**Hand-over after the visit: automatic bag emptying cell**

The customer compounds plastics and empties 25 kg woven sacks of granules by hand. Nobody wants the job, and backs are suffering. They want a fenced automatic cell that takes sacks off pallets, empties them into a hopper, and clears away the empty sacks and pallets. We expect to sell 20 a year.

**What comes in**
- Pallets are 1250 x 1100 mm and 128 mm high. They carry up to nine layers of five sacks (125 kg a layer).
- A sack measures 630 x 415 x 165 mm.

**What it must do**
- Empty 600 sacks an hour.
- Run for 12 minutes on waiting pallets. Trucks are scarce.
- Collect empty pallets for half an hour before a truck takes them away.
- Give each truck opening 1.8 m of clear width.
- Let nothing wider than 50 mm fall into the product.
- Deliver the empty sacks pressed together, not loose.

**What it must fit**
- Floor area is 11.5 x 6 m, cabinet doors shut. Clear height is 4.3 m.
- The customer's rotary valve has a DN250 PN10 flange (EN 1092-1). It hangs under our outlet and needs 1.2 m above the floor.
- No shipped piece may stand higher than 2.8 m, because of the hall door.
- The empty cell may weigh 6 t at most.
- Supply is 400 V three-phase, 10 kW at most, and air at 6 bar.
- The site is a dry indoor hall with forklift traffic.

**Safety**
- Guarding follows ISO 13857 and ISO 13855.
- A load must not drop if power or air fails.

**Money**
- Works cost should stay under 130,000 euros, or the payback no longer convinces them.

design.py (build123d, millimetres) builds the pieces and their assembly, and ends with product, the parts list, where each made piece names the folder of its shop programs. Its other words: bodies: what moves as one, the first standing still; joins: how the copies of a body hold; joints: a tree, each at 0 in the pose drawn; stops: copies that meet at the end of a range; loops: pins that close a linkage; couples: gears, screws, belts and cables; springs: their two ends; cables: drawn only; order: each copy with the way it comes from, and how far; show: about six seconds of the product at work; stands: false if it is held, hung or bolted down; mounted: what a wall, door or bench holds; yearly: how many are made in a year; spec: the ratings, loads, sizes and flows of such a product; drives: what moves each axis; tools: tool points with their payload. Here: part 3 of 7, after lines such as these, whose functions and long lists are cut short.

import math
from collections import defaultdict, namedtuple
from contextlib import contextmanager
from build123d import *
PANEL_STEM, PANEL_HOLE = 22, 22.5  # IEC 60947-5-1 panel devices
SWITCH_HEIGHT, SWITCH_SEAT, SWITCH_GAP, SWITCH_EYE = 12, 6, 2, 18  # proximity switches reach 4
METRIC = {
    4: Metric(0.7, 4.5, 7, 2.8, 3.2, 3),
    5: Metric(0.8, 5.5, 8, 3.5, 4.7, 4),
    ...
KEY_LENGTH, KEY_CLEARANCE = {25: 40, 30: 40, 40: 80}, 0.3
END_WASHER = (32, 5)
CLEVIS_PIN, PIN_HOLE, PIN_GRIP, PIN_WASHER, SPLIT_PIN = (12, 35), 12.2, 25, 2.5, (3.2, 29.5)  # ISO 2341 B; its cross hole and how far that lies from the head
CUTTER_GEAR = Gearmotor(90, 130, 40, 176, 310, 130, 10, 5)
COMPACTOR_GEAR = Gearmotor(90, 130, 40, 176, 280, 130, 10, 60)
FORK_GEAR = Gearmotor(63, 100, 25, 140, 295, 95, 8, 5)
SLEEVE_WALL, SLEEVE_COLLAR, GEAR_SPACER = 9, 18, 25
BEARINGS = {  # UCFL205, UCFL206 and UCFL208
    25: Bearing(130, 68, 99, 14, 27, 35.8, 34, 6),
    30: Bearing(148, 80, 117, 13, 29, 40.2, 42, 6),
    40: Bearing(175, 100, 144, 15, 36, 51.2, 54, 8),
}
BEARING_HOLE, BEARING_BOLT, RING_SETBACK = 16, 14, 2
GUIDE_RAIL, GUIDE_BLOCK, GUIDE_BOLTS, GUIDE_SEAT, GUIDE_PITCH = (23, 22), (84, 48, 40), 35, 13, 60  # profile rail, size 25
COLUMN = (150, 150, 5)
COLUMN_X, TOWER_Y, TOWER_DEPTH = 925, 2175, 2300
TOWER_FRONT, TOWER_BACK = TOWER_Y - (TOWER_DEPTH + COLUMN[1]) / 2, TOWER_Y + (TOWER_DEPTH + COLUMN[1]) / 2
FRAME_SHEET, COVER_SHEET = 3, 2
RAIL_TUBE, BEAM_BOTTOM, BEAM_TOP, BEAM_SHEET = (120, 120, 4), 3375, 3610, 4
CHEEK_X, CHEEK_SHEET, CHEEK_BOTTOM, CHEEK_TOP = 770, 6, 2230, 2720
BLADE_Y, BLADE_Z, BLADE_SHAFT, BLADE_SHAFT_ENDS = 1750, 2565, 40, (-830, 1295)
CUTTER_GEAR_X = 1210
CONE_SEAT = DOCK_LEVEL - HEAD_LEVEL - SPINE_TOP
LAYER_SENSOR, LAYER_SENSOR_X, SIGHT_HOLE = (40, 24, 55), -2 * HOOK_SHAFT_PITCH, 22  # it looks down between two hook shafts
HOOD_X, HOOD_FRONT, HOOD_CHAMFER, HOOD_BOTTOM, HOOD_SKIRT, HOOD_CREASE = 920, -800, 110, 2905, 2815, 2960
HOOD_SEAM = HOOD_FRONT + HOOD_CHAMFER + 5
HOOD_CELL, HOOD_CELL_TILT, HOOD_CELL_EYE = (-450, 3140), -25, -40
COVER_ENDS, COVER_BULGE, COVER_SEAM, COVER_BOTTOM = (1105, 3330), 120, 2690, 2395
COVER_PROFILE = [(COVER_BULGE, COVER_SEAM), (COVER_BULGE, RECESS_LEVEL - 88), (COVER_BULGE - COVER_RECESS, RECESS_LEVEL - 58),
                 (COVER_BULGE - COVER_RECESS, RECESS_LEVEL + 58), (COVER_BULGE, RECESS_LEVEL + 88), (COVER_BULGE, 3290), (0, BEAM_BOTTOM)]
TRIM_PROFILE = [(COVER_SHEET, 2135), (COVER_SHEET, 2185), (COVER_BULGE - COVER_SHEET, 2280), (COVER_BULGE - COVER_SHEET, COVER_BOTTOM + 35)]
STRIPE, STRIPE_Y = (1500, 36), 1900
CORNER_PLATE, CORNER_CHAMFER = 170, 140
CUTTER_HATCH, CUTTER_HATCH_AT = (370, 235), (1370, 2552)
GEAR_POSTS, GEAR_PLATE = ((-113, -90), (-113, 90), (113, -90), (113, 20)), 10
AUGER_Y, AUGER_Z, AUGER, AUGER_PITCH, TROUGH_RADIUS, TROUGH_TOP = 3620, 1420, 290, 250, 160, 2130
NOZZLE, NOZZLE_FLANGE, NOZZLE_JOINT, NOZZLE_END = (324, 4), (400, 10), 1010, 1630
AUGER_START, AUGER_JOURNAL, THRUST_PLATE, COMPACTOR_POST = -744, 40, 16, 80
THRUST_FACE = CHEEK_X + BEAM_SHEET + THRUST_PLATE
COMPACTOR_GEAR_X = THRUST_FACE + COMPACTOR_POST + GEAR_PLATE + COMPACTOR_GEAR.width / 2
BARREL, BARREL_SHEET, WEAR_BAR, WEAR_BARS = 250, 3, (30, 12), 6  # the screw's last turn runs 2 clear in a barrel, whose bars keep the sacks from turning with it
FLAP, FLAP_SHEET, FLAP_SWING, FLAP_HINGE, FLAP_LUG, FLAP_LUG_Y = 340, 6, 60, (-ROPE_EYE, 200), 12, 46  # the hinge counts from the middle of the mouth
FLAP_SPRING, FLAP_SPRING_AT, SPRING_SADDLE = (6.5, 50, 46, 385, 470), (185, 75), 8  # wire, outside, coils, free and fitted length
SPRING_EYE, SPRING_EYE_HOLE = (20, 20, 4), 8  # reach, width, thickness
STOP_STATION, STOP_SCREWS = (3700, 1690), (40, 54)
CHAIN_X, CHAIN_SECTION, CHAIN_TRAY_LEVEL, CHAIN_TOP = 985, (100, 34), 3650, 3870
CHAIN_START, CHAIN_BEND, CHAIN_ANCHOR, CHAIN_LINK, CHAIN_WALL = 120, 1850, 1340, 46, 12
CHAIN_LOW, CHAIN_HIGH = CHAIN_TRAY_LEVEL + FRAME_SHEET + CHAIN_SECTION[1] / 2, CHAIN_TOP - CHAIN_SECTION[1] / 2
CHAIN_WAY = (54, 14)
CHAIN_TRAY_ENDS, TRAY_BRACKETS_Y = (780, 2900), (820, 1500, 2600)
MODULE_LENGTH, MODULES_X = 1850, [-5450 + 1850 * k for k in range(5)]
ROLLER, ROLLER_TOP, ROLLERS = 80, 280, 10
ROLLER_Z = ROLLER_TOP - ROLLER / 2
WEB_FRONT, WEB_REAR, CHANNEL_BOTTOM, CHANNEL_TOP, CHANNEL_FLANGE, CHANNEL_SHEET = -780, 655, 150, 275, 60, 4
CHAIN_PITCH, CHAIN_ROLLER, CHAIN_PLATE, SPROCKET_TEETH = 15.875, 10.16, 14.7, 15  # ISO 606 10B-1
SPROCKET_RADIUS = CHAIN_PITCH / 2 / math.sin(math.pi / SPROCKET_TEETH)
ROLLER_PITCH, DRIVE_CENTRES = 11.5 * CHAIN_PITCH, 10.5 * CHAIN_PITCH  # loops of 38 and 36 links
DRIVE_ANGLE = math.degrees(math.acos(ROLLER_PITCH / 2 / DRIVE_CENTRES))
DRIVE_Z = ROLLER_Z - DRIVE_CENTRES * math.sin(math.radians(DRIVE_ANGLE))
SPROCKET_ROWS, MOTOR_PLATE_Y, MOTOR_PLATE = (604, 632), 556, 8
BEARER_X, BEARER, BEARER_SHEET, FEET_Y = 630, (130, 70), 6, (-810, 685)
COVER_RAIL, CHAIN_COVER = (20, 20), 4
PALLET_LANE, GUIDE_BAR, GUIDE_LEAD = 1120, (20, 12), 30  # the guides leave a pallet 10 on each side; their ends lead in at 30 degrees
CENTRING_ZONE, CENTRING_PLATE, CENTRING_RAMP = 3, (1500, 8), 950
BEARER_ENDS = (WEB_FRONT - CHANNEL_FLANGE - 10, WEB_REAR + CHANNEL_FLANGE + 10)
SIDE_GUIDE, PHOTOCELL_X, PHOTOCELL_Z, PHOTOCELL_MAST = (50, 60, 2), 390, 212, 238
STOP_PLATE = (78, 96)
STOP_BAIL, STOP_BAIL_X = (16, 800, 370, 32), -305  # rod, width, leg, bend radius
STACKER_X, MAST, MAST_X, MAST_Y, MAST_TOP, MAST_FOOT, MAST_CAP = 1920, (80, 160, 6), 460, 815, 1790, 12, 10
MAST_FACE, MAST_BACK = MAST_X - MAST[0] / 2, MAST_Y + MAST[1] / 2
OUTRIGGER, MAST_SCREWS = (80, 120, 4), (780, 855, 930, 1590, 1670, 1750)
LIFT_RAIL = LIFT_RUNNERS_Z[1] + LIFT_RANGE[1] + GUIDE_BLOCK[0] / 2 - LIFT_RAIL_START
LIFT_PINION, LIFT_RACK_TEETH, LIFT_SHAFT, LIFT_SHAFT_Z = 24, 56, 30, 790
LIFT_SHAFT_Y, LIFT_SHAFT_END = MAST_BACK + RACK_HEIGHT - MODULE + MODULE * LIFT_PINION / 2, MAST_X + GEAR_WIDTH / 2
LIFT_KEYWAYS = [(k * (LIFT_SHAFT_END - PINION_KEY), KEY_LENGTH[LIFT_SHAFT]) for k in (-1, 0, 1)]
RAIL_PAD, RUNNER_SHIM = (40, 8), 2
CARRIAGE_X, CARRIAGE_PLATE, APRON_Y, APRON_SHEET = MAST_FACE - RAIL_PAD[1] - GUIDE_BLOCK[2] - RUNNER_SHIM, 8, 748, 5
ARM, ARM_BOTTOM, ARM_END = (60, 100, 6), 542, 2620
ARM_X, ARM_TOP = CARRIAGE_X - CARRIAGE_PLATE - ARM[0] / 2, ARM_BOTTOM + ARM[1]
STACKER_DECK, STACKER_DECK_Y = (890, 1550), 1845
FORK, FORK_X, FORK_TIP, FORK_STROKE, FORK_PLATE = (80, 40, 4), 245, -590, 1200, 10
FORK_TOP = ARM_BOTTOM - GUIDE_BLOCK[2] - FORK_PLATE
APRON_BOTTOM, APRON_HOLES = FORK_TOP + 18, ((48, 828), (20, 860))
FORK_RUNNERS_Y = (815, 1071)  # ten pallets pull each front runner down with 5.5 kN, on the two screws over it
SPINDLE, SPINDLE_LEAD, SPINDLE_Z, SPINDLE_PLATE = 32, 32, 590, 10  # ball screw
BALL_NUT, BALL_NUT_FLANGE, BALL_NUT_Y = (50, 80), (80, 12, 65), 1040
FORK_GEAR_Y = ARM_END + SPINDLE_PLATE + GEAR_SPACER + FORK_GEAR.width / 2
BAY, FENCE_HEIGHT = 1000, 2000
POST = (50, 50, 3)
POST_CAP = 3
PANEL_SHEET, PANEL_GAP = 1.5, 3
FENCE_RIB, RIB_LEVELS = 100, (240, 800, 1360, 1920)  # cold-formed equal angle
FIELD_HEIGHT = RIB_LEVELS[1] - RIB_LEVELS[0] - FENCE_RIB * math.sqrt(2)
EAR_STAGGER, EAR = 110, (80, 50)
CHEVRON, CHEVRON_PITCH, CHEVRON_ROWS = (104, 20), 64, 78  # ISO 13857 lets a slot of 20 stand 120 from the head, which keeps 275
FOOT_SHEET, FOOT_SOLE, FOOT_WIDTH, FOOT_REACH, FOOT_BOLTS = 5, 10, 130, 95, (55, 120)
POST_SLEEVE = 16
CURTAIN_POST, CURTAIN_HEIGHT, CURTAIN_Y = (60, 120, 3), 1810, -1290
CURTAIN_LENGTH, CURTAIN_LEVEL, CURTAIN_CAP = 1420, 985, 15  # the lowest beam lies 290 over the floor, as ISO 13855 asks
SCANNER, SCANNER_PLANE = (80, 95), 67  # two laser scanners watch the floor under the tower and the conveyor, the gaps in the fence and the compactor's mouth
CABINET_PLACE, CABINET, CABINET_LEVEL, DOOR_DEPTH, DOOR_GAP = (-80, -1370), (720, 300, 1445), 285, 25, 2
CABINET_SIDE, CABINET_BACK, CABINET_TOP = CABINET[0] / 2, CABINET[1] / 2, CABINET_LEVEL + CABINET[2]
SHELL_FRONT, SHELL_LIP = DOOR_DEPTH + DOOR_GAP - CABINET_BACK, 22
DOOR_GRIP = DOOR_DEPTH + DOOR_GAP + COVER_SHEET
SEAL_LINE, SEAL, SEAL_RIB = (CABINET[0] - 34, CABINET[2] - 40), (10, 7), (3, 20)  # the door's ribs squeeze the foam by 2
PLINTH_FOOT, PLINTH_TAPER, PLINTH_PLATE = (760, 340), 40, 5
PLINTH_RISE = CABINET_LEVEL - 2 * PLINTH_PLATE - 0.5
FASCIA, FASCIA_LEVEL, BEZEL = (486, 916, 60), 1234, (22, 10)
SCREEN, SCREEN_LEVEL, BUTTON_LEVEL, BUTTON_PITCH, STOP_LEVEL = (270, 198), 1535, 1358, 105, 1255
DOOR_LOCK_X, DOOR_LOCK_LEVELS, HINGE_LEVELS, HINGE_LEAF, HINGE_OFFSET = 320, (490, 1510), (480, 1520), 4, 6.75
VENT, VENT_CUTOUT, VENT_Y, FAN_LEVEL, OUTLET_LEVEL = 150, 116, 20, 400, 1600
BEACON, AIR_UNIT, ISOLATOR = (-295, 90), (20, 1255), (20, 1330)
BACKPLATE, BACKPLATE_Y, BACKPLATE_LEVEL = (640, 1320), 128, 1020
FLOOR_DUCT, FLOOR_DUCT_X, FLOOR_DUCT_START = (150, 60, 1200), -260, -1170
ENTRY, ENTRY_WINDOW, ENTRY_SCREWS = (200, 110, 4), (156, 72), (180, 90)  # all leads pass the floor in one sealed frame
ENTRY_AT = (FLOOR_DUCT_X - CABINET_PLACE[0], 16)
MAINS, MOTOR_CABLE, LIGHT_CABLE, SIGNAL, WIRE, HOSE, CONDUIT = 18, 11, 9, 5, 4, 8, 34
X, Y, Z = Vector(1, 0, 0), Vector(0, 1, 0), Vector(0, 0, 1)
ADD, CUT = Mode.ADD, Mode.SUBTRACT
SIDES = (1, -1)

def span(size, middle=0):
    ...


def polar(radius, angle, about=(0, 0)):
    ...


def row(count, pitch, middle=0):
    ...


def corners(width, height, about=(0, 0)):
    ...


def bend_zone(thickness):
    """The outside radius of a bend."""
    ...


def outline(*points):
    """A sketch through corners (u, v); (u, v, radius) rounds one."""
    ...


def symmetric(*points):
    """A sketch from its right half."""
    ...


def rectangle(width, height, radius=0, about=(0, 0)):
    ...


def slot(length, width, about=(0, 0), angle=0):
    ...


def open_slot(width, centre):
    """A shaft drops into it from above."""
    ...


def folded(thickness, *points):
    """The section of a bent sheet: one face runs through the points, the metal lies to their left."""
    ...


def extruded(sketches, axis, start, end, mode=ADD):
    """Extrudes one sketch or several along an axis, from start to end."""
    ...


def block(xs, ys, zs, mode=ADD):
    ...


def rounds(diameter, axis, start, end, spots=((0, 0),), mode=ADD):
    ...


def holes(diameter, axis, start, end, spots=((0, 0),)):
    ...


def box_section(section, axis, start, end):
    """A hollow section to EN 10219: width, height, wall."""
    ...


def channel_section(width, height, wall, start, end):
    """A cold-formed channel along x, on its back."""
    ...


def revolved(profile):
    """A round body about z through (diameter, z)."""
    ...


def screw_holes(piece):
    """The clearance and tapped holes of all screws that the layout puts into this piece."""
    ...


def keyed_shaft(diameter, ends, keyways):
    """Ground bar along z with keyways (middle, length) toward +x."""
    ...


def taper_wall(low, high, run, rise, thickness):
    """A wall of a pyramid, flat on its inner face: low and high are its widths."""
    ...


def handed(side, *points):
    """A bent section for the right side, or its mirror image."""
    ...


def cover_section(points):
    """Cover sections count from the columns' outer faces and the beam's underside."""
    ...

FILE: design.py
def hood_side_shape(piece, side):
    with BuildPart() as part:
        crease, skirt, bottom = (z - BEAM_BOTTOM for z in (HOOD_CREASE, HOOD_SKIRT, HOOD_BOTTOM))
        section = handed(side, (14, skirt), (14, crease - 8), (0, crease + 8), (0, -COVER_SHEET), (45, -COVER_SHEET))
        extruded(folded(COVER_SHEET, *section), "y", HOOD_SEAM, TOWER_FRONT - 10)
        extruded(outline((HOOD_SEAM, skirt), (HOOD_SEAM, bottom), (-25, bottom, 10), (40, skirt)), "x", -20, 20, CUT)
        screw_holes(piece)
    return part.part


def make_hood_side_right():
    return hood_side_shape("Hood side right", 1)


def make_hood_side_left():
    return hood_side_shape("Hood side left", -1)


def make_hood_bracket():
    with BuildPart() as part:
        extruded(folded(FRAME_SHEET, (40, 0), (0, 0), (0, -55)), "z", *span(60))
        screw_holes("Hood bracket")
    return part.part


def make_hood_photocell():
    """Its lens looks in through the hood."""
    with BuildPart() as part:
        extruded(slot(240, 34), "z", 0, 4)
        block(span(60, HOOD_CELL_EYE), span(44), (4, 34))
        rounds(14, "x", -10, 70, [(0, 18)])
        rounds(SIGHT_HOLE - 4, "z", -10, 0, [(HOOD_CELL_EYE, 0)])
        rounds(12, "z", -14, 0)  # plug
        screw_holes("Hood photocell")
    return part.part


def upper_cover_shape(piece, side):
    with BuildPart() as part:
        section = cover_section([*COVER_PROFILE, (-55, BEAM_BOTTOM)])
        extruded(folded(COVER_SHEET, *handed(side, *section)), "y", *span(COVER_ENDS[1] - COVER_ENDS[0] - 2 * COVER_SHEET))
        slope = math.degrees(math.atan2(*section[-3][::-1]))
        notch = outline(*handed(side, (-70, 20), (-70, -30), polar(30, slope - 50), polar(30, slope + 50)))
        extruded(notch, "y", TOWER_BACK - COLUMN[1] - 5 - sum(COVER_ENDS) / 2, TOWER_DEPTH, CUT)  # round the rear column
        screw_holes(piece)
    return part.part


def make_upper_cover_right():
    return upper_cover_shape("Upper cover right", 1)


def make_upper_cover_left():
    return upper_cover_shape("Upper cover left", -1)


def lower_cover_shape(piece, side):
    with BuildPart() as part:
        ends = span(COVER_ENDS[1] - COVER_ENDS[0] - 2 * COVER_SHEET)
        block((side * (COVER_BULGE - COVER_SHEET), side * COVER_BULGE), ends, (COVER_BOTTOM - BEAM_BOTTOM, COVER_SEAM - BEAM_BOTTOM))
        if side > 0:
            shaft = BLADE_Y - sum(COVER_ENDS) / 2, BLADE_Z - BEAM_BOTTOM
            holes(BLADE_SHAFT + 16, "x", COVER_BULGE - COVER_SHEET, COVER_BULGE, [shaft])
            holes(32, "x", COVER_BULGE - COVER_SHEET, COVER_BULGE, [(shaft[0] + y, shaft[1] + z) for y, z in (*GEAR_POSTS, (236, -110))])
            hatch = CUTTER_HATCH_AT[0] - sum(COVER_ENDS) / 2, CUTTER_HATCH_AT[1] - BEAM_BOTTOM
            extruded(rectangle(CUTTER_HATCH[0] - 100, CUTTER_HATCH[1] - 70, 40, hatch), "x", COVER_BULGE - COVER_SHEET, COVER_BULGE, CUT)
        screw_holes(piece)
    return part.part


def make_lower_cover_right():
    return lower_cover_shape("Lower cover right", 1)


def make_lower_cover_left():
    return lower_cover_shape("Lower cover left", -1)


def make_cover_end():
    with BuildPart() as part:
        extruded(outline(*cover_section([(2, COVER_BOTTOM), (COVER_BULGE, COVER_BOTTOM), *COVER_PROFILE[1:-1], (2, BEAM_BOTTOM - 2)])), "y", *span(COVER_SHEET))
    return part.part


def make_cover_trim():
    with BuildPart() as part:
        length = COVER_ENDS[1] - COVER_ENDS[0] - 2 * COVER_SHEET
        extruded(folded(COVER_SHEET, *cover_section(TRIM_PROFILE)), "y", *span(length))
        screw_holes("Cover trim")
    return part.part


def make_trim_end():
    with BuildPart() as part:
        extruded(outline(*cover_section([*TRIM_PROFILE[1:3], (TRIM_PROFILE[2][0], COVER_BOTTOM - 1), (COVER_SHEET, COVER_BOTTOM - 1)])), "y", *span(COVER_SHEET))
    return part.part


def make_cover_strip():
    with BuildPart() as part:
        extruded(rectangle(*STRIPE, 6), "x", 0, COVER_SHEET)
        screw_holes("Cover strip")
    return part.part


def make_corner_plate():
    """It ends the cover's recess and trim."""
    with BuildPart() as part:
        low, high = (z - BEAM_BOTTOM for z in (TRIM_PROFILE[2][1] - 20, COVER_PROFILE[-2][1]))
        extruded(outline((-CORNER_PLATE, low), (0, low), (0, high - CORNER_CHAMFER), (-CORNER_CHAMFER, high), (-CORNER_PLATE, high)), "x", *span(COVER_SHEET))
    return part.part


def make_recess_end():
    with BuildPart() as part:
        mouth_low, floor_low, floor_high, mouth_high = cover_section(COVER_PROFILE[1:5])
        extruded(outline(mouth_low, (*floor_low, 4), (*floor_high, 4), mouth_high), "y", *span(COVER_SHEET))
    return part.part


def make_cutter_hatch():
    with BuildPart() as part:
        (front, back), (low, high) = (span(size) for size in CUTTER_HATCH)
        extruded(outline((front, high, 4), (front, low + 75), (front + 90, low), (back, low, 4), (back, high, 4)), "z", 0, COVER_SHEET)
        screw_holes("Cutter hatch")
    return part.part


def make_gearbox_post():
    with BuildPart() as part:
        rounds(25, "z", 0, CUTTER_GEAR_X - CUTTER_GEAR.width / 2 - GEAR_PLATE - CHEEK_X - CHEEK_SHEET)
        screw_holes("Gearbox post")
    return part.part


def make_gearbox_plate():
    with BuildPart() as part:
        extruded(rectangle(300, 250, 15, (-18, 0)), "z", -GEAR_PLATE, 0)
        holes(BLADE_SHAFT + 16, "z", -GEAR_PLATE, 0)
        screw_holes("Gearbox plate")
    return part.part


def make_gearbox_guard():
    with BuildPart() as part:
        extruded(folded(COVER_SHEET, (-166, 0), (-128, 0), (-128, 110), (-75, 162), (100, 162)), "y", -115, 140)
        screw_holes("Gearbox guard")
    return part.part


def make_rear_wall():
    with BuildPart() as part:
        knee, back = 2770 - BEAM_BOTTOM, AUGER_Y + TROUGH_RADIUS - TOWER_BACK
        extruded(folded(COVER_SHEET, (0, -5), (0, knee), (back, knee - 440), (back, TROUGH_TOP + 3 - BEAM_BOTTOM)), "x", *span(2 * CHEEK_X - 6))
        block(span(2 * COLUMN_X + 60), (0, COVER_SHEET), (knee + 10, -5))
        screw_holes("Rear wall")
    return part.part


def make_trough():
    with BuildPart() as part:
        height = TROUGH_TOP - AUGER_Z
        for radius, mode in ((TROUGH_RADIUS + COVER_SHEET, ADD), (TROUGH_RADIUS, CUT)):
            rounds(2 * radius, "x", *span(2 * CHEEK_X), mode=mode)
            block(span(2 * CHEEK_X), span(2 * radius), (0, height), mode)
    return part.part


def trough_end_shape(piece, side):
    with BuildPart() as part:
        front, back = TOWER_BACK - AUGER_Y, TROUGH_RADIUS + 25
        edge = front + bend_zone(BEAM_SHEET) + 1
        extruded(folded(BEAM_SHEET, *handed(side, (0, 0), (0, front), (190, front))), "z", -160, 300)
        extruded(outline((edge, -back), (back, -back, 120), (back, 920), (edge + 25, 1330), (edge, 1330)), "x", 0, side * BEAM_SHEET)
        holes(NOZZLE[0] - 2 * NOZZLE[1] if side > 0 else 62, "x", -BEAM_SHEET, BEAM_SHEET)
        screw_holes(piece)
    return part.part


def make_trough_end_right():
    return trough_end_shape("Trough end right", 1)


def make_trough_end_left():
    return trough_end_shape("Trough end left", -1)


def make_thrust_plate():
    with BuildPart() as part:
        extruded(rectangle(280, 240, 15), "z", -THRUST_PLATE, 0)
        holes(62, "z", -THRUST_PLATE, 0)
        screw_holes("Thrust plate")
    return part.part


def make_compactor_spacer():
    with BuildPart() as part:
        rounds(30, "z", 0, COMPACTOR_POST)
        screw_holes("Compactor spacer")
    return part.part


def make_barrel_cap():
    with BuildPart() as part:
        radii = TROUGH_RADIUS, TROUGH_RADIUS + BARREL_SHEET
        foot = math.degrees(math.acos(radii[0] / radii[1]))
        arcs = [Edge.make_three_point_arc(*[polar(radius, angle) for angle in (foot, 90, 180 - foot)]) for radius in radii]
        extruded(Face(Wire([*arcs, *[Edge.make_line(arcs[0] @ end, arcs[1] @ end) for end in (0, 1)]])), "x", -BARREL, 0)
    return part.part


def make_barrel_roof():
    """It closes the trough round the barrel and sheds the sacks toward the open screw."""
    with BuildPart() as part:
        radius, knee = TROUGH_RADIUS + BARREL_SHEET, (-BARREL, TROUGH_RADIUS + 40)
        extruded(folded(BARREL_SHEET, (-BARREL, 55), knee, polar(2 * BARREL, 60, knee)), "y", *span(2 * TROUGH_RADIUS))
        holes(2 * radius - BARREL_SHEET, "x", -BARREL - BARREL_SHEET, -BARREL)
    return part.part


def make_wear_bar():
    """Its origin is the screw's axis."""
    with BuildPart() as part:
        width, thickness = WEAR_BAR
        seat = math.sqrt(TROUGH_RADIUS ** 2 - (width / 2) ** 2)
        block((-BARREL, 0), span(width), (seat - thickness, seat))
    return part.part


def compactor_shape(length):
    with BuildPart() as part:
        rounds(NOZZLE[0], "z", NOZZLE_FLANGE[1], length)
        holes(NOZZLE[0] - 2 * NOZZLE[1], "z", 0, length)
    return part.part


def make_compactor_neck():
    return compactor_shape(NOZZLE_JOINT - CHEEK_X - BEAM_SHEET)


def make_compactor_nozzle():
    return compactor_shape(NOZZLE_END - NOZZLE_JOINT)


def make_nozzle_flange():
    with BuildPart() as part:
        rounds(NOZZLE_FLANGE[0], "z", 0, NOZZLE_FLANGE[1])
        holes(NOZZLE[0] - 2 * NOZZLE[1], "z", 0, NOZZLE_FLANGE[1])
        screw_holes("Nozzle flange")
    return part.part


def flap_plate(thickness):
    """What flap and saddle share: an ear for each spring."""
    y, z = FLAP_SPRING_AT
    extruded(symmetric((y + 20, z - 22, 15), (y + 20, z + 22, 15), (85, FLAP_HINGE[1] + 5, 15)), "x", 0, thickness)


def make_flap():
    """Two springs hold it on the mouth with 500 N: the screw packs the sacks against it, and only the plug that fills the bore opens it."""
    with BuildPart() as part:
        flap_plate(FLAP_SHEET)
        rounds(FLAP, "x", 0, FLAP_SHEET)
        extruded(rectangle(150, 110, 10, (0, FLAP_HINGE[1])), "x", 0, FLAP_SHEET)
    return part.part


def make_spring_saddle():
    with BuildPart() as part:
        flap_plate(SPRING_SADDLE)
        holes(NOZZLE[0], "x", 0, SPRING_SADDLE)
    return part.part


def make_spring_eye():
    """Its origin is the middle of the spring's wire, which pulls toward +x."""
    with BuildPart() as part:
        reach, width, thickness = SPRING_EYE
        extruded(outline((-reach, -width / 2), (11, -width / 2, 8), (11, width / 2, 8), (-reach, width / 2)), "y", *span(thickness))
        holes(SPRING_EYE_HOLE, "y", *span(thickness), [((FLAP_SPRING[0] - SPRING_EYE_HOLE) / 2 + 0.15, 0)])
    return part.part

def make_flap_lug():
    """Its sloping top stops the open flap."""
    with BuildPart() as part:
        foot = math.sqrt((NOZZLE[0] / 2) ** 2 - (FLAP_LUG_Y - FLAP_LUG / 2) ** 2) - FLAP_HINGE[1]
        rest = [polar(length, FLAP_SWING + 90, polar(-FLAP_HINGE[0], FLAP_SWING)) for length in (25, 60)]
        extruded(outline((-80, foot), (20, foot), (20, 8), *rest), "y", *span(FLAP_LUG))
        holes(PIN_HOLE, "y", *span(FLAP_LUG))
    return part.part


def make_flap_spring():
    with BuildPart() as part:
        wire, outside, *_, length = FLAP_SPRING
        rounds(outside, "z", 0, length)
        holes(outside - 2 * wire, "z", 0, length)
    return part.part


def make_auger():
    """Its shoulder bears on the inner ring of the thrust bearing; the gearbox only turns it."""
    with BuildPart() as part:
        flight = outline((-10, -12), *[polar(AUGER / 2, a) for a in (-5, 5)], (-10, 12))
        shoulder, gear = -THRUST_FACE - RING_SETBACK - AUGER_START, -COMPACTOR_GEAR_X - AUGER_START
        add(Solid.extrude_linear_with_rotation(flight, (0, 0, 0), (0, 0, 6 * AUGER_PITCH), 6 * 360))
        revolved([(52, shoulder), (52, shoulder + 8), (60, shoulder + 8), (60, 6 * AUGER_PITCH + 20)])
        keyed_shaft(AUGER_JOURNAL, (gear - COMPACTOR_GEAR.width / 2 - SLEEVE_COLLAR, shoulder), [(gear, KEY_LENGTH[AUGER_JOURNAL])])
    return part.part


def make_stop_station():
    with BuildPart() as part:
        extruded(rectangle(68, 68, 6), "z", 0, 53)
        revolved([(30, 53), (30, 70), (22, 70), (22, 76), (40, 78), (40, 86), (26, 92)])
        rounds(20, "y", -52, -34, [(0, 26)])  # gland
        holes(9, "z", 6, 53, corners(*STOP_SCREWS))
        screw_holes("Stop station")
    return part.part


def make_tray_bracket():
    with BuildPart() as part:
        extruded(folded(BEAM_SHEET, (BEAM_SHEET, -150), (BEAM_SHEET, 0), (-72, 0)), "y", *span(70))
        screw_holes("Tray bracket")
    return part.part


def make_chain_tray():
    with BuildPart() as part:
        channel_section(116, 28, FRAME_SHEET, *CHAIN_TRAY_ENDS)
        screw_holes("Chain tray")
    return part.part


def make_chain_end():
    with BuildPart() as part:
        width, height = CHAIN_SECTION
        block(span(width), (0, 60), span(height))
        block(span(width - 24), (6, 60), (6 - height / 2, height), CUT)
        extruded(slot(*CHAIN_WAY), "y", 0, 6, CUT)
        screw_holes("Chain end")
    return part.part


def make_energy_chain():
    """The links in and next to the bend, about its middle."""
    with BuildPart() as part:
        (width, height), radius = CHAIN_SECTION, (CHAIN_HIGH - CHAIN_LOW) / 2
        links = [Rot(0, 0, angle) for angle in row(7, 30)] + [Pos(-k * CHAIN_LINK, 0) * Rot(0, 0, 90 * s) for k in (1, 2) for s in SIDES]
        for size, mode in ((2 * radius + height, ADD), (2 * radius - height, CUT)):
            rounds(size, "x", *span(width), mode=mode)
            block(span(width), (-2.5 * CHAIN_LINK, 0), span(size), mode)
        block(span(width - 2 * CHAIN_WALL), span(4 * radius), span(4 * radius), CUT)
        extruded([link * rectangle(3, 14, 0, (r, 0)) for link in links for r in span(height - 11, radius)], "x", *span(width - 2 * CHAIN_WALL))  # cross bars
    return part.part


def make_top_box():
    with BuildPart() as part:
        extruded(rectangle(96, 400, 5), "z", 0, 130)
        extruded(rectangle(100, 404, 5), "z", 118, 130)  # lid
        rounds(30, "z", 130, 146, [(0, y) for y in row(3, 110, 40)])  # plugs
        rounds(22, "y", -218, -200, corners(58, 50, (0, 55)))  # glands
        block(span(50), span(440), (0, 3))
        screw_holes("Top box")
    return part.part


def make_sill_box():
    with BuildPart() as part:
        extruded(rectangle(120, 220, 8), "z", 0, 60)
        block(span(60), span(260), (0, 3))
        screw_holes("Sill box")
    return part.part


def make_air_valve():
    with BuildPart() as part:
        block(span(50), span(110), (0, 32))
        rounds(36, "y", 55, 120, [(0, 20)])
        screw_holes("Air valve")
    return part.part


# ---------------------------------------------------------------- Pallet conveyor

def sprocket_outline():
    """Fifteen teeth, with a gap on top."""
    tooth = ((-5.3, -5), (-5.3, 5), (-1, 9), (5, 11.4), (5, 12.6), (-1, 15))  # height over the pitch circle, degrees
    return outline(*[polar(SPROCKET_RADIUS + rise, 90 + 360 * k / SPROCKET_TEETH + angle) for k in range(SPROCKET_TEETH) for rise, angle in tooth])


def twin_sprocket(start):
    rounds(2 * SPROCKET_RADIUS - CHAIN_PLATE - 0.2, "y", start, SPROCKET_ROWS[1] + 12)
    for y in SPROCKET_ROWS:
        extruded(sprocket_outline(), "y", *span(9, y))


def chain_pins(centres, phase):
    """The pins of a loop round two like sprockets on the x axis; one of them is phase degrees round from the top."""
    step_angle, run, wrap = 360 / SPROCKET_TEETH, centres / CHAIN_PITCH, SPROCKET_TEETH / 2
    pins = []
    for k in range(round(2 * (run + wrap))):
        half, s = divmod(k + phase % step_angle / step_angle, run + wrap)
        x, z = polar(SPROCKET_RADIUS, 90 + s * step_angle) if s < wrap else ((s - wrap) * CHAIN_PITCH, -SPROCKET_RADIUS)
        pins.append((centres - x, -z) if half else (x, z))
    return pins


def channel_shape(piece, spare_holes=()):
    with BuildPart() as part:
        channel_section(CHANNEL_TOP - CHANNEL_BOTTOM, CHANNEL_FLANGE, CHANNEL_SHEET, *span(MODULE_LENGTH - 4))
        for offset in spare_holes:
            holes(9, "z", 0, CHANNEL_SHEET, [(x, (CHANNEL_BOTTOM + CHANNEL_TOP) / 2 - ROLLER_Z) for x in row(ROLLERS, ROLLER_PITCH, offset)])
        screw_holes(piece)
    return part.part


def make_front_channel():
    return channel_shape("Front channel", span(60))


def make_rear_channel():
    return channel_shape("Rear channel")


def make_bearer():
    with BuildPart() as part:
        channel_section(*BEARER, BEARER_SHEET, *BEARER_ENDS)
        holes(METRIC[16].clearance, "z", 0, BEARER_SHEET, [(y, 0) for y in FEET_Y])
    return part.part


def make_bearer_cap():
    with BuildPart() as part:
        block(span(BEARER[0]), span(BEARER_SHEET), (0, BEARER[1]))
    return part.part


def make_levelling_foot():
    with BuildPart() as part:
        revolved([(125, 0), (125, 10), (50, 24), (30, 30), (30, 40), (16, 40), (16, 115)])
    return part.part


def make_motor_plate():
    with BuildPart() as part:
        end, top = BEARER_X - BEARER[0] / 2, ROLLER_Z - ROLLER / 2 - 20
        extruded(symmetric((90, 30, 20), (220, 95), (end, 95), (end, CHANNEL_BOTTOM), (220, CHANNEL_BOTTOM), (90, top, 20)), "y", 0, MOTOR_PLATE)
        holes(70.5, "y", 0, MOTOR_PLATE, [(0, DRIVE_Z)])
        screw_holes("Motor plate")
    return part.part


def make_feed_gearmotor():
    with BuildPart() as part:
        rounds(70, "y", 0, 4)
        rounds(130, "y", -140, 0)
        rounds(132, "y", -300, -140)
        extruded([Rot(0, 0, 22.5 * k) * rectangle(18, 4, 0, (68, 0)) for k in range(16)], "y", -300, -160)
        rounds(156, "y", -380, -300)
        block((60, 130), (-260, -175), span(85))  # terminal box
        holes(25.1, "y", -90, 4)
        holes(60.1, "y", -60.05, -39.95)
        screw_holes("Feed gearmotor")
    return part.part


def make_feed_gearmotor_shaft():
    with BuildPart() as part:
        rounds(25, "y", -85, 85)
        rounds(60, "y", -60, -40)
        block(span(8), (35, 80), (0, 15.5))  # key
    return part.part


def make_drive_sprocket():
    with BuildPart() as part:
        twin_sprocket(MOTOR_PLATE_Y + 18)
        holes(25, "y", MOTOR_PLATE_Y, WEB_REAR)
        block(span(8), (MOTOR_PLATE_Y, WEB_REAR), (0, 15.8), CUT)
        screw_holes("Drive sprocket")
    return part.part


def make_roller_axle():
    with BuildPart() as part:
        rounds(20, "y", WEB_FRONT, WEB_REAR)
        for y in (WEB_FRONT + 25, WEB_REAR - 35):
            rounds(40, "y", *span(14, y))
        screw_holes("Roller axle")
    return part.part


def make_roller():
    with BuildPart() as part:
        rounds(ROLLER, "y", WEB_FRONT + 6, SPROCKET_ROWS[0] - 16)
        twin_sprocket(SPROCKET_ROWS[0] - 16)
        holes(ROLLER - 6, "y", WEB_FRONT + 45, SPROCKET_ROWS[0] - 40)
        holes(20.1, "y", WEB_FRONT, WEB_REAR)
        for y in (WEB_FRONT + 25, WEB_REAR - 35):
            holes(40.1, "y", *span(14.1, y))
    return part.part


def chain_shape(centres, phase):
    with BuildPart() as part:
        for y in span(13):
            for size, mode in ((2 * SPROCKET_RADIUS + CHAIN_PLATE, ADD), (2 * SPROCKET_RADIUS - CHAIN_PLATE, CUT)):
                extruded(slot(centres + size, size, (centres / 2, 0)), "y", *span(3.3, y), mode)
        engaged = [pin for pin in chain_pins(centres, phase) if not CHAIN_PITCH / 2 < pin[0] < centres - CHAIN_PITCH / 2]
        rounds(CHAIN_ROLLER, "y", *span(13), engaged)
    return part.part


def make_roller_chain():
    return chain_shape(ROLLER_PITCH, 0)


def make_drive_chain():
    return chain_shape(DRIVE_CENTRES, 180 - DRIVE_ANGLE)


def guide_edge():
    """The right half of the rear guide's plan, from the rear channel's web."""
    end, face = MODULE_LENGTH / 2 - 2, PALLET_LANE / 2 - WEB_REAR
    return (end - GUIDE_BAR[0] / math.tan(math.radians(GUIDE_LEAD)), face), (end, face + GUIDE_BAR[0])


def make_chain_cover():
    with BuildPart() as part:
        extruded(symmetric(*guide_edge(), (MODULE_LENGTH / 2 - 2, 56, 4)), "z", 0, CHAIN_COVER)
        screw_holes("Chain cover")
    return part.part


def make_guide_bar():
    """It guides the pallet's bottom board, and props the cover on the rollers if a pallet is set down on it."""
    with BuildPart() as part:
        extruded(symmetric(*guide_edge()), "z", -GUIDE_BAR[1], 0)
    return part.part


def make_centring_plate():
    """Its ramp pushes a pallet over to the rear guide before it reaches the hooks."""
    with BuildPart() as part:
        start, end = span(CENTRING_PLATE[0])
        reach = -PALLET_LANE / 2 - (WEB_FRONT - CHANNEL_FLANGE + SIDE_GUIDE[0])
        extruded(outline((start, 0), (end, 0), (end, reach, 20), (start + CENTRING_RAMP, reach, 200), (start, 4)), "z", *span(CENTRING_PLATE[1]))
    return part.part


def make_cover_rail():
    with BuildPart() as part:
        block(span(MODULE_LENGTH - 4), span(COVER_RAIL[0]), span(COVER_RAIL[1]))
        screw_holes("Cover rail")
    return part.part


def make_side_guide():
    with BuildPart() as part:
        box_section(SIDE_GUIDE, "x", *span(MODULE_LENGTH - 4))
        screw_holes("Side guide")
    return part.part


def make_end_stop():
    """It closes the last module and stands higher than the rollers."""
    with BuildPart() as part:
        front, rear, height = WEB_FRONT - CHANNEL_SHEET, WEB_REAR + CHANNEL_SHEET, CHANNEL_TOP + SIDE_GUIDE[1] - CHANNEL_BOTTOM
        corner = bend_zone(CHANNEL_SHEET) + 1
        extruded(folded(CHANNEL_SHEET, (60, height), (0, height), (0, 0), (60, 0)), "y", front + corner, rear - corner)
        extruded(folded(CHANNEL_SHEET, (-85, rear), (0, rear), (0, front), (-85, front)), "z", *span(STOP_PLATE[1], (CHANNEL_TOP - CHANNEL_BOTTOM) / 2))
        screw_holes("End stop")
    return part.part


def make_stop_plate():
    with BuildPart() as part:
        extruded(rectangle(*STOP_PLATE, 6), "y", *span(CHANNEL_SHEET))
        screw_holes("Stop plate")
    return part.part


def make_stop_bail():
    """It stops a bare pallet under the stacker."""
    with BuildPart() as part:
        rod, width, leg, radius = STOP_BAIL
        with BuildLine():
            FilletPolyline((leg, -width / 2), (0, -width / 2), (0, width / 2), (leg, width / 2), radius=radius)
        with BuildSketch(Plane((leg, -width / 2, 0), z_dir=X)):
            Circle(rod / 2)
        sweep()
        screw_holes("Stop bail")
    return part.part


def make_joining_plate():
    with BuildPart() as part:
        extruded(rectangle(130, 50, 6), "y", 0, CHANNEL_SHEET)
        screw_holes("Joining plate")
    return part.part


def make_chain_end_guard():
    with BuildPart() as part:
        extruded(folded(COVER_SHEET, (-130, 0), (-95, 0), (-95, 90), (95, 90), (95, 0), (130, 0)), "y", 12, 150)
        screw_holes("Chain end guard")
    return part.part


def make_photocell_bracket():
    with BuildPart() as part:
        extruded(folded(FRAME_SHEET, (-8, PHOTOCELL_MAST), (-8, 0), (45, 0)), "x", *span(60))
        extruded([outline((s * 30, 110), (s * 14, 140), (s * 14, PHOTOCELL_MAST), (s * 30, PHOTOCELL_MAST)) for s in SIDES], "y", -8, 0, CUT)
        screw_holes("Photocell bracket")
    return part.part


def make_photocell():
    with BuildPart() as part:
        extruded(rectangle(24, 46, 3), "y", 0, 30)
        rounds(14, "y", 30, 33, [(0, 8)])
        screw_holes("Photocell")
    return part.part


# ---------------------------------------------------------------- Pallet stacker


def mast_shape(piece):
    with BuildPart() as part:
        box_section(MAST, "z", 0, MAST_TOP - MAST_FOOT)
        screw_holes(piece)
    return part.part


def make_mast_right():
    return mast_shape("Mast right")


def make_mast_left():
    return mast_shape("Mast left")


def make_mast_foot():
    with BuildPart() as part:
        extruded(rectangle(170, 700, 12, (0, 268)), "z", 0, MAST_FOOT)
        holes(METRIC[12].clearance, "z", 0, MAST_FOOT, corners(128, 620, (0, 268)))  # floor anchors
    return part.part


def make_outrigger():
    with BuildPart() as part:
        box_section(OUTRIGGER, "y", 0, 500)
    return part.part


def make_mast_tie():
    with BuildPart() as part:
        box_section(OUTRIGGER, "x", *span(2 * MAST_FACE))
    return part.part


def make_mast_cap():
    with BuildPart() as part:
        extruded(rectangle(*MAST[:2], 2 * MAST[2]), "z", 0, MAST_CAP)
        screw_holes("Mast cap")
    return part.part


def make_mast_lug():
    with BuildPart() as part:
        extruded(symmetric((70, -90), (70, 10), (0, 130, 28)), "x", 0, 6)
        holes(30, "x", 0, 6, [(0, 65)])
    return part.part


def make_portal_beam():
    with BuildPart() as part:
        half = MAST[1] / 2 - 4
        extruded(folded(BEAM_SHEET, (half, -60), (half, BEAM_SHEET), (-half, BEAM_SHEET), (-half, -270)), "x", *span(2 * MAST_FACE - 6))
        extruded(rectangle(2 * MAST_X + MAST[0] - 6, 2 * (half - bend_zone(BEAM_SHEET) - 1), 5), "z", 0, BEAM_SHEET)
        extruded(symmetric((385, -270), (290, -150, 20), (110, -150, 10), (85, -175, 10)), "y", -half, 0, CUT)
        screw_holes("Portal beam")
    return part.part


def make_height_sensor_bar():
    with BuildPart() as part:
        extruded(rectangle(50, 620, 12, (0, 170)), "y", 0, 6)
        screw_holes("Height sensor bar")
    return part.part


def make_guide_stop():
    """The same block is what the dock switch and the lift switches see."""
    with BuildPart() as part:
        block(span(20), span(40), (0, CONE_SEAT - SWITCH_HEIGHT - SWITCH_GAP))
    return part.part


def make_rail_pad():
    """Both pads are milled flat and parallel once the portal is welded."""
    with BuildPart() as part:
        block((0, LIFT_RAIL), span(RAIL_PAD[0]), (0, RAIL_PAD[1]))
        screw_holes("Rail pad")
    return part.part


def make_runner_shim():
    """Drawn at its middle size: the fitter picks 0.5 to 3.5, so that the carriage just fills the portal."""
    with BuildPart() as part:
        extruded(rectangle(GUIDE_BLOCK[1], GUIDE_PITCH, 3), "z", 0, RUNNER_SHIM)
        screw_holes("Runner shim")
    return part.part


def make_apron():
    with BuildPart() as part:
        extruded(symmetric((MAST_FACE - 5, 0, 6), (MAST_FACE - 5, 630, 6), (365, 630, 6), (255, 505, 20)), "y", -APRON_SHEET, 0)
        holes(END_WASHER[0] + 8, "y", -APRON_SHEET, 0, [(0, SPINDLE_Z - APRON_BOTTOM)])
        holes(9, "y", -APRON_SHEET, 0, [(s * x, z - APRON_BOTTOM) for x, z in APRON_HOLES for s in SIDES])
        screw_holes("Apron")
    return part.part


def make_carriage_cheek():
    with BuildPart() as part:
        extruded(outline((0, 0), (305, 0), (305, 330, 30), (130, 590, 20), (0, 590)), "x", *span(CARRIAGE_PLATE))
        holes(LIFT_SHAFT + 14, "x", *span(CARRIAGE_PLATE), [(LIFT_SHAFT_Y - APRON_Y, LIFT_SHAFT_Z - ARM_BOTTOM)])
        screw_holes("Carriage cheek")
    return part.part


def make_carriage_arm():
    with BuildPart() as part:
        box_section(ARM, "y", 0, ARM_END - APRON_Y)
        screw_holes("Carriage arm")
    return part.part


def make_spindle_plate():
    with BuildPart() as part:
        half, low, top = ARM_X + ARM[0] / 2, ARM_BOTTOM - SPINDLE_Z, ARM_TOP - SPINDLE_Z
        extruded(symmetric((90, low - 25, 20), (half - ARM[0], low), (half, low, 4), (half, top, 4)), "y", 0, SPINDLE_PLATE)
        extruded(open_slot(SPINDLE + 6, (0, 0)), "y", 0, SPINDLE_PLATE, CUT)
        screw_holes("Spindle plate")
    return part.part


def make_lift_torque_plate():
    with BuildPart() as part:
        extruded(outline((APRON_Y - LIFT_SHAFT_Y, -120), (60, -60, 20), (60, 60, 20), (APRON_Y - LIFT_SHAFT_Y, 80)), "x", -CARRIAGE_PLATE, 0)
        holes(LIFT_SHAFT + 14, "x", -CARRIAGE_PLATE, 0)
        screw_holes("Lift torque plate")
    return part.part


def make_lift_shaft():
    with BuildPart() as part:
        keyed_shaft(LIFT_SHAFT, span(2 * LIFT_SHAFT_END), LIFT_KEYWAYS)
    return part.part


def make_stacker_deck():
    with BuildPart() as part:
        width, length = STACKER_DECK
        extruded(folded(COVER_SHEET, (width / 2, -95), (width / 2, COVER_SHEET), (-width / 2, COVER_SHEET), (-width / 2, -95)), "y", *span(length))
        screw_holes("Stacker deck")
    return part.part


def make_deck_skirt():
    with BuildPart() as part:
        extruded(rectangle(STACKER_DECK[1], 160, 8, (0, -85)), "x", 0, COVER_SHEET)
        screw_holes("Deck skirt")
    return part.part


def make_fork_gearbox_spacer():
    with BuildPart() as part:
        rounds(130, "z", 0, GEAR_SPACER)
        holes(44, "z", 0, GEAR_SPACER)
        screw_holes("Fork gearbox spacer")
    return part.part


def make_fork_spindle():
    """Its origin is the middle of the gearbox, in which it floats; the front bearing is clamped against its shoulder."""
    with BuildPart() as part:
        seat = APRON_Y - FORK_GEAR_Y
        keyed_shaft(FORK_GEAR.bore, (seat + RING_SETBACK + 0.5, FORK_GEAR.width / 2 + SLEEVE_COLLAR), [(0, KEY_LENGTH[FORK_GEAR.bore])])
        rounds(SPINDLE, "z", seat + BEARINGS[FORK_GEAR.bore].height, -FORK_GEAR.width / 2 - 4)
        screw_holes("Fork spindle")
    return part.part


def make_ball_nut():
    with BuildPart() as part:
        rounds(BALL_NUT_FLANGE[0], "z", 0, BALL_NUT_FLANGE[1])
        rounds(BALL_NUT[0], "z", BALL_NUT_FLANGE[1] - BALL_NUT[1], 0)
        holes(SPINDLE + 0.1, "z", -BALL_NUT[1], BALL_NUT[1])
        screw_holes("Ball nut")
    return part.part


def make_fork_plate():
    with BuildPart() as part:
        length = FORK_RUNNERS_Y[1] - FORK_RUNNERS_Y[0] + GUIDE_BLOCK[0]
        extruded(rectangle(2 * ARM_X + ARM[0] + 10, length, 10), "z", 0, FORK_PLATE)
        extruded(rectangle(330, 150, 30, (0, -20)), "z", 0, FORK_PLATE, CUT)
        screw_holes("Fork plate")
    return part.part


def make_fork():
    with BuildPart() as part:
        box_section(FORK, "y", 0, FORK_RUNNERS_Y[1] + 30 - FORK_TIP)
    return part.part


def make_fork_tip():
    with BuildPart() as part:
        extruded(rectangle(*FORK[:2], 2 * FORK[2]), "y", -FORK[2], 0)
    return part.part


def make_nut_post():
    with BuildPart() as part:
        extruded(symmetric((75, FORK_TOP + FORK_PLATE - SPINDLE_Z), (48, 30, 6)), "y", -SPINDLE_PLATE, 0)
        extruded(open_slot(BALL_NUT[0] + 0.5, (0, 0)), "y", -SPINDLE_PLATE, 0, CUT)
        screw_holes("Nut post")
    return part.part


# ---------------------------------------------------------------- Fence and light curtains


def fence_panel_shape(piece, bay):
    """A field of chevron slots with an ear for each post."""
    with BuildPart() as part:
        width = bay - POST[0] - 2 * PANEL_GAP
        block(span(width), (0, PANEL_SHEET), span(FIELD_HEIGHT))
        extruded([rectangle(*EAR, 8, (s * width / 2, -s * EAR_STAGGER)) for s in SIDES], "y", 0, PANEL_SHEET)
        extruded([Pos(x + lean * CHEVRON_PITCH / 4, z) * Rot(0, 0, 45 * lean) * rectangle(*CHEVRON)
                  for z, lean in zip(row(4, CHEVRON_ROWS), 2 * SIDES[::-1]) for x in row(int(width / CHEVRON_PITCH) - 1, CHEVRON_PITCH)], "y", 0, PANEL_SHEET, CUT)
        screw_holes(piece)
    return part.part


def make_fence_panel():
    return fence_panel_shape("Fence panel", BAY)


def make_short_fence_panel():
    return fence_panel_shape("Short fence panel", BAY / 2)


def fence_rib_shape(bay, top):
    with BuildPart() as part:
        leg, wall = FENCE_RIB, PANEL_SHEET
        extruded(outline((0, 0), (leg, 0), (leg, wall), (wall, wall), (wall, leg), (0, leg)), "x", *span(bay - POST[0] - 2 * PANEL_GAP))
        if top:
            holes(50, "z", 0, wall, [(0, leg / 2)])  # hanging hole
    return part.part


def make_fence_rib():
    return fence_rib_shape(BAY, False)


def make_fence_top_rib():
    return fence_rib_shape(BAY, True)


def make_short_fence_rib():
    return fence_rib_shape(BAY / 2, False)


def make_short_fence_top_rib():
    return fence_rib_shape(BAY / 2, True)


def post_shape(piece):
    with BuildPart() as part:
        box_section(POST, "z", 0, FENCE_HEIGHT - POST_CAP)
        screw_holes(piece)
    return part.part


def make_fence_post():
    return post_shape("Fence post")


def make_corner_post():
    return post_shape("Corner post")


def make_post_cap():
    with BuildPart() as part:
        extruded(rectangle(*POST[:2], 2 * POST[2]), "z", 0, POST_CAP)
    return part.part


def post_sleeve_shape(length):
    """The feet are bolted against it, so that the post is not crushed."""
    with BuildPart() as part:
        rounds(POST_SLEEVE, "y", *span(length))
        holes(10.5, "y", *span(length))
    return part.part


def make_post_sleeve():
    return post_sleeve_shape(POST[1])


def make_curtain_post_sleeve():
    return post_sleeve_shape(CURTAIN_POST[0])


def make_foot_cheek():
    with BuildPart() as part:
        extruded(symmetric((FOOT_WIDTH / 2, FOOT_SOLE), (FOOT_WIDTH / 2, 30), (0, 215, 26)), "y", 0, FOOT_SHEET)
        screw_holes("Foot cheek")
    return part.part


def make_foot_sole():
    with BuildPart() as part:
        extruded(symmetric((FOOT_WIDTH / 2, 0), (FOOT_WIDTH / 2, FOOT_REACH - 8), (FOOT_WIDTH / 2 - 8, FOOT_REACH)), "z", 0, FOOT_SOLE)
        holes(METRIC[12].clearance, "z", 0, FOOT_SOLE, [(0, FOOT_REACH - 30)])  # floor anchor
    return part.part


def make_curtain_post():
    with BuildPart() as part:
        depth, width, sheet = CURTAIN_POST
        channel_section(width, depth - sheet, sheet, 0, CURTAIN_HEIGHT - POST_CAP)
        holes(18, "y", *span(width), [(25, depth / 2 - 5)])  # cable way
        screw_holes("Curtain post")
    return part.part


def make_curtain_post_face():
    with BuildPart() as part:
        block((-CURTAIN_POST[2], 0), span(CURTAIN_POST[1]), (0, CURTAIN_HEIGHT - POST_CAP))
        extruded(rectangle(44, CURTAIN_LENGTH + 20, 5, (0, CURTAIN_LEVEL)), "x", -CURTAIN_POST[2], 0, CUT)
        screw_holes("Curtain post face")
    return part.part


def make_curtain_post_cap():
    with BuildPart() as part:
        extruded(rectangle(*CURTAIN_POST[:2], 3), "z", 0, POST_CAP)
    return part.part


def make_light_curtain():
    with BuildPart() as part:
        extruded(rectangle(48, 34, 4, (24, 0)), "z", *span(CURTAIN_LENGTH))
        block((47, 48), span(18), span(CURTAIN_LENGTH - 2 * CURTAIN_CAP), CUT)  # front window
        for z in span(CURTAIN_LENGTH - 160):
            block((10, 62), span(40), span(24, z))  # swivel clamps
        screw_holes("Light curtain")
    return part.part


def make_safety_scanner():
    with BuildPart() as part:
        width, height = SCANNER
        extruded(rectangle(width, width, 10), "z", 0, SCANNER_PLANE - 20)
        revolved([(width - 24, SCANNER_PLANE - 20), (width - 8, height - 8), (width - 4, height - 8), (width - 4, height)])
        extruded(rectangle(width + 60, width, 10), "z", 0, 4)
        holes(METRIC[8].clearance, "z", 0, 4, [(x, 0) for x in span(width + 34)])  # floor anchors
    return part.part


# ---------------------------------------------------------------- Control cabinet

def fascia_cutouts(start, end):
    extruded(rectangle(SCREEN[0] - 44, SCREEN[1] - 24, 3, (0, SCREEN_LEVEL - FASCIA_LEVEL)), "y", start, end, CUT)
    holes(PANEL_HOLE, "y", start, end, [(0, STOP_LEVEL - FASCIA_LEVEL), *[(x, BUTTON_LEVEL - FASCIA_LEVEL) for x in row(3, BUTTON_PITCH)]])


def make_plinth_base():
    with BuildPart() as part:
        width, depth = PLINTH_FOOT
        extruded(rectangle(width + 50, depth + 50, 8), "z", 0, PLINTH_PLATE)
        extruded(rectangle(width - 60, depth - 60, 15), "z", 0, PLINTH_PLATE, CUT)
        holes(METRIC[10].clearance, "z", 0, PLINTH_PLATE, corners(width + 22, depth + 22))  # floor anchors
    return part.part


def make_plinth_top():
    with BuildPart() as part:
        width, depth = (size - 2 * PLINTH_TAPER for size in PLINTH_FOOT)
        extruded(rectangle(width + 10, depth + 10, 5), "z", -PLINTH_PLATE, 0)
        extruded(rectangle(width - 120, depth - 80, 15), "z", -PLINTH_PLATE, 0, CUT)
        screw_holes("Plinth top")
    return part.part


def make_plinth_front():
    with BuildPart() as part:
        taper_wall(PLINTH_FOOT[0], PLINTH_FOOT[0] - 2 * PLINTH_TAPER, PLINTH_TAPER, PLINTH_RISE, FRAME_SHEET)
        extruded(rectangle(430, 160, 10, (0, 135)), "z", 0, FRAME_SHEET, CUT)
        screw_holes("Plinth front")
    return part.part


def make_plinth_back():
    with BuildPart() as part:
        taper_wall(PLINTH_FOOT[0], PLINTH_FOOT[0] - 2 * PLINTH_TAPER, PLINTH_TAPER, PLINTH_RISE, FRAME_SHEET)
        extruded(rectangle(FLOOR_DUCT[0] + 60, 2 * FLOOR_DUCT[1], 10, (CABINET_PLACE[0] - FLOOR_DUCT_X, 0)), "z", 0, FRAME_SHEET, CUT)  # cable way
    return part.part


def make_plinth_side():
    with BuildPart() as part:
        taper_wall(PLINTH_FOOT[1], PLINTH_FOOT[1] - 2 * PLINTH_TAPER, PLINTH_TAPER, PLINTH_RISE, FRAME_SHEET)
    return part.part


def make_plinth_grille():
    with BuildPart() as part:
        extruded(rectangle(490, 200, 10), "z", 0, COVER_SHEET)
        extruded([slot(84, 14, (x, s * 36), 45 * s) for s in SIDES for x in row(7, 54)], "z", 0, COVER_SHEET, CUT)
        screw_holes("Plinth grille")
    return part.part


def make_cabinet_shell():
    with BuildPart() as part:
        right = [(CABINET_SIDE - SHELL_LIP, SHELL_FRONT), (CABINET_SIDE, SHELL_FRONT), (CABINET_SIDE, CABINET_BACK)]
        extruded(folded(COVER_SHEET, *right, *handed(-1, *right)), "z", FRAME_SHEET, CABINET[2] - FRAME_SHEET)
        for s, level in zip(SIDES, (FAN_LEVEL, OUTLET_LEVEL)):
            extruded(rectangle(VENT_CUTOUT, VENT_CUTOUT, 3, (VENT_Y, level - CABINET_LEVEL)), "x", 0, s * CABINET_SIDE, CUT)
        holes(PANEL_HOLE, "x", -CABINET_SIDE, 0, [(ISOLATOR[0], ISOLATOR[1] - CABINET_LEVEL)])
        holes(16, "x", 0, CABINET_SIDE, [(AIR_UNIT[0] + y, AIR_UNIT[1] + z - CABINET_LEVEL) for y, z in ((0, 230), (100, -100))])  # valve lead, air hose
        screw_holes("Cabinet shell")
    return part.part


def cabinet_shape(piece, roof):
    with BuildPart() as part:
        extruded(rectangle(CABINET[0], CABINET_BACK - SHELL_FRONT, bend_zone(COVER_SHEET), (0, (CABINET_BACK + SHELL_FRONT) / 2)), "z", 0, FRAME_SHEET)
        if roof:
            holes(PANEL_HOLE, "z", 0, FRAME_SHEET, [BEACON])
        else:
            extruded(rectangle(*ENTRY_WINDOW, 5, ENTRY_AT), "z", 0, FRAME_SHEET, CUT)
        screw_holes(piece)
    return part.part


def make_cabinet_roof():
    return cabinet_shape("Cabinet roof", True)


def make_cabinet_floor():
    return cabinet_shape("Cabinet floor", False)


def make_cable_entry():
    with BuildPart() as part:
        extruded(rectangle(*ENTRY[:2], 8), "z", 0, ENTRY[2])
        extruded(rectangle(*[size + 10 for size in ENTRY_WINDOW], 8), "z", 0, 3 * ENTRY[2])
        extruded(slot(FLOOR_DUCT[0], MOTOR_CABLE + 2), "z", 0, 3 * ENTRY[2], CUT)
        holes(CONDUIT + 4, "z", 0, 3 * ENTRY[2], [(4, 5)])
        holes(MAINS + 10, "z", 0, 3 * ENTRY[2], [(-60, -20)])
        screw_holes("Cable entry")
    return part.part


def make_backplate_stud():
    with BuildPart() as part:
        rounds(30, "z", 0, CABINET_BACK - COVER_SHEET - BACKPLATE_Y - FRAME_SHEET)
        screw_holes("Backplate stud")
    return part.part


def make_backplate():
    with BuildPart() as part:
        extruded(rectangle(*BACKPLATE, 8), "z", -FRAME_SHEET, 0)
        screw_holes("Backplate")
    return part.part


def make_shell_lip():
    with BuildPart() as part:
        block(span(CABINET[0] - 2 * SHELL_LIP), (0, COVER_SHEET), span(SHELL_LIP))
    return part.part


def make_door_gasket():
    with BuildPart() as part:
        for s, mode in ((1, ADD), (-1, CUT)):
            extruded(rectangle(*[size + s * SEAL[0] for size in SEAL_LINE]), "y", -SEAL[1], 0, mode)
    return part.part


def door_rib_shape(length):
    with BuildPart() as part:
        block(span(SEAL_RIB[0]), (0, SEAL_RIB[1]), span(length))
    return part.part


def make_upright_door_rib():
    return door_rib_shape(SEAL_LINE[1] + SEAL_RIB[0])


def make_level_door_rib():
    return door_rib_shape(SEAL_LINE[0] - SEAL_RIB[0])


def make_door():
    """Its origin is the middle of the fascia."""
    with BuildPart() as part:
        low, high, corner = CABINET_LEVEL + 1 - FASCIA_LEVEL, CABINET_TOP - FASCIA_LEVEL, bend_zone(COVER_SHEET) + 1
        extruded(folded(COVER_SHEET, (DOOR_DEPTH, high), (0, high), (0, low), (DOOR_DEPTH, low)), "x", *span(CABINET[0] - 2 * corner))
        extruded(folded(COVER_SHEET, (-CABINET_SIDE, DOOR_DEPTH), (-CABINET_SIDE, 0), (CABINET_SIDE, 0), (CABINET_SIDE, DOOR_DEPTH)), "z", low + corner, high - corner)
        fascia_cutouts(0, COVER_SHEET)
        holes(PANEL_HOLE, "y", 0, COVER_SHEET, [(DOOR_LOCK_X, z - FASCIA_LEVEL) for z in DOOR_LOCK_LEVELS])
        screw_holes("Door")
    return part.part


def make_door_fascia():
    with BuildPart() as part:
        extruded(rectangle(*FASCIA), "y", -COVER_SHEET, 0)
        fascia_cutouts(-COVER_SHEET, 0)
        screw_holes("Door fascia")
    return part.part


def make_door_bezel():
    with BuildPart() as part:
        width, height, radius = FASCIA
        extruded(rectangle(*FASCIA), "y", -BEZEL[1], 0)
        extruded(rectangle(width - 2 * BEZEL[0], height - 2 * BEZEL[0], radius - BEZEL[0]), "y", -BEZEL[1], 0, CUT)
        screw_holes("Door bezel")
    return part.part

def leaf_shape(piece, side):
    with BuildPart() as part:
        block((HINGE_OFFSET - HINGE_LEAF, HINGE_OFFSET), (side * 7, side * 23), span(80))
        for low, high in [(-40, -15.2), (15.2, 40)] if side > 0 else [(-15, 15)]:
            rounds(13, "z", low, high)
            block((HINGE_OFFSET - HINGE_LEAF, 6), (0, side * 8), (low, high))
        rounds(6 if side > 0 else 6.1, "z", *span(80), mode=ADD if side > 0 else CUT)
        screw_holes(piece)
    return part.part


def make_frame_leaf():
    return leaf_shape("Frame leaf", 1)


def make_door_leaf():
    return leaf_shape("Door leaf", -1)


def make_door_lock():
    with BuildPart() as part:
        revolved([(PANEL_STEM, 0.1 - DOOR_GRIP), (PANEL_STEM, 0), (32, 0), (28, 6)])
        holes(12.1, "z", -DOOR_GRIP, 6)
        holes(19, "z", 1, 6)
    return part.part


def make_door_lock_insert():
    with BuildPart() as part:
        revolved([(12, -DOOR_GRIP), (12, 1.1), (18, 1.1), (18, 3)])
        block(span(8), span(8), (-DOOR_GRIP - 4, 6))
        screw_holes("Door lock insert")
    return part.part


def make_door_cam():
    with BuildPart() as part:
        extruded(slot(44, 20, (12, 0)), "z", -4, 0)
        block(span(8.1), span(8.1), (-4, 0), CUT)
        extruded([outline((s * 3, 0), (s * 11, -3.2), (s * 11, 0)) for s in SIDES], "x", 12, 35, CUT)  # they draw the door onto its gasket
    return part.part


def make_touch_panel():
    with BuildPart() as part:
        extruded(rectangle(*SCREEN, 8), "z", 0, 10)
        block(span(SCREEN[0] - 48), span(SCREEN[1] - 28), (-45, 0))
        block(span(SCREEN[0] - 80), span(SCREEN[1] - 72), (8, 10), CUT)
        block(span(SCREEN[0] - 66), span(SCREEN[1] - 58), (4, 8), CUT)
        screw_holes("Touch panel")
    return part.part


def make_screen_gasket():
    with BuildPart() as part:
        block(span(SCREEN[0] - 66), span(SCREEN[1] - 58), (4, 8))
        block(span(SCREEN[0] - 80), span(SCREEN[1] - 72), (4, 8), CUT)
        block(span(SCREEN[0] - 70.6), span(SCREEN[1] - 62.6), (5.2, 6.8), CUT)  # the glass squeezes it by a sixth
    return part.part


def make_touch_screen():
    with BuildPart() as part:
        block(span(SCREEN[0] - 70), span(SCREEN[1] - 62), (5, 7))
    return part.part


def button_shape():
    with BuildPart() as part:
        revolved([(PANEL_STEM, -42), (PANEL_STEM, 0), (38, 0), (36, 10), (28, 10), (27, 13)])
    return part.part


def make_start_button():
    return button_shape()


def make_stop_button():
    return button_shape()


def make_reset_button():
    return button_shape()


def make_emergency_stop():
    with BuildPart() as part:
        revolved([(PANEL_STEM, -42), (PANEL_STEM, 0), (90, 0), (90, 3), (44, 8), (30, 22)])
    return part.part
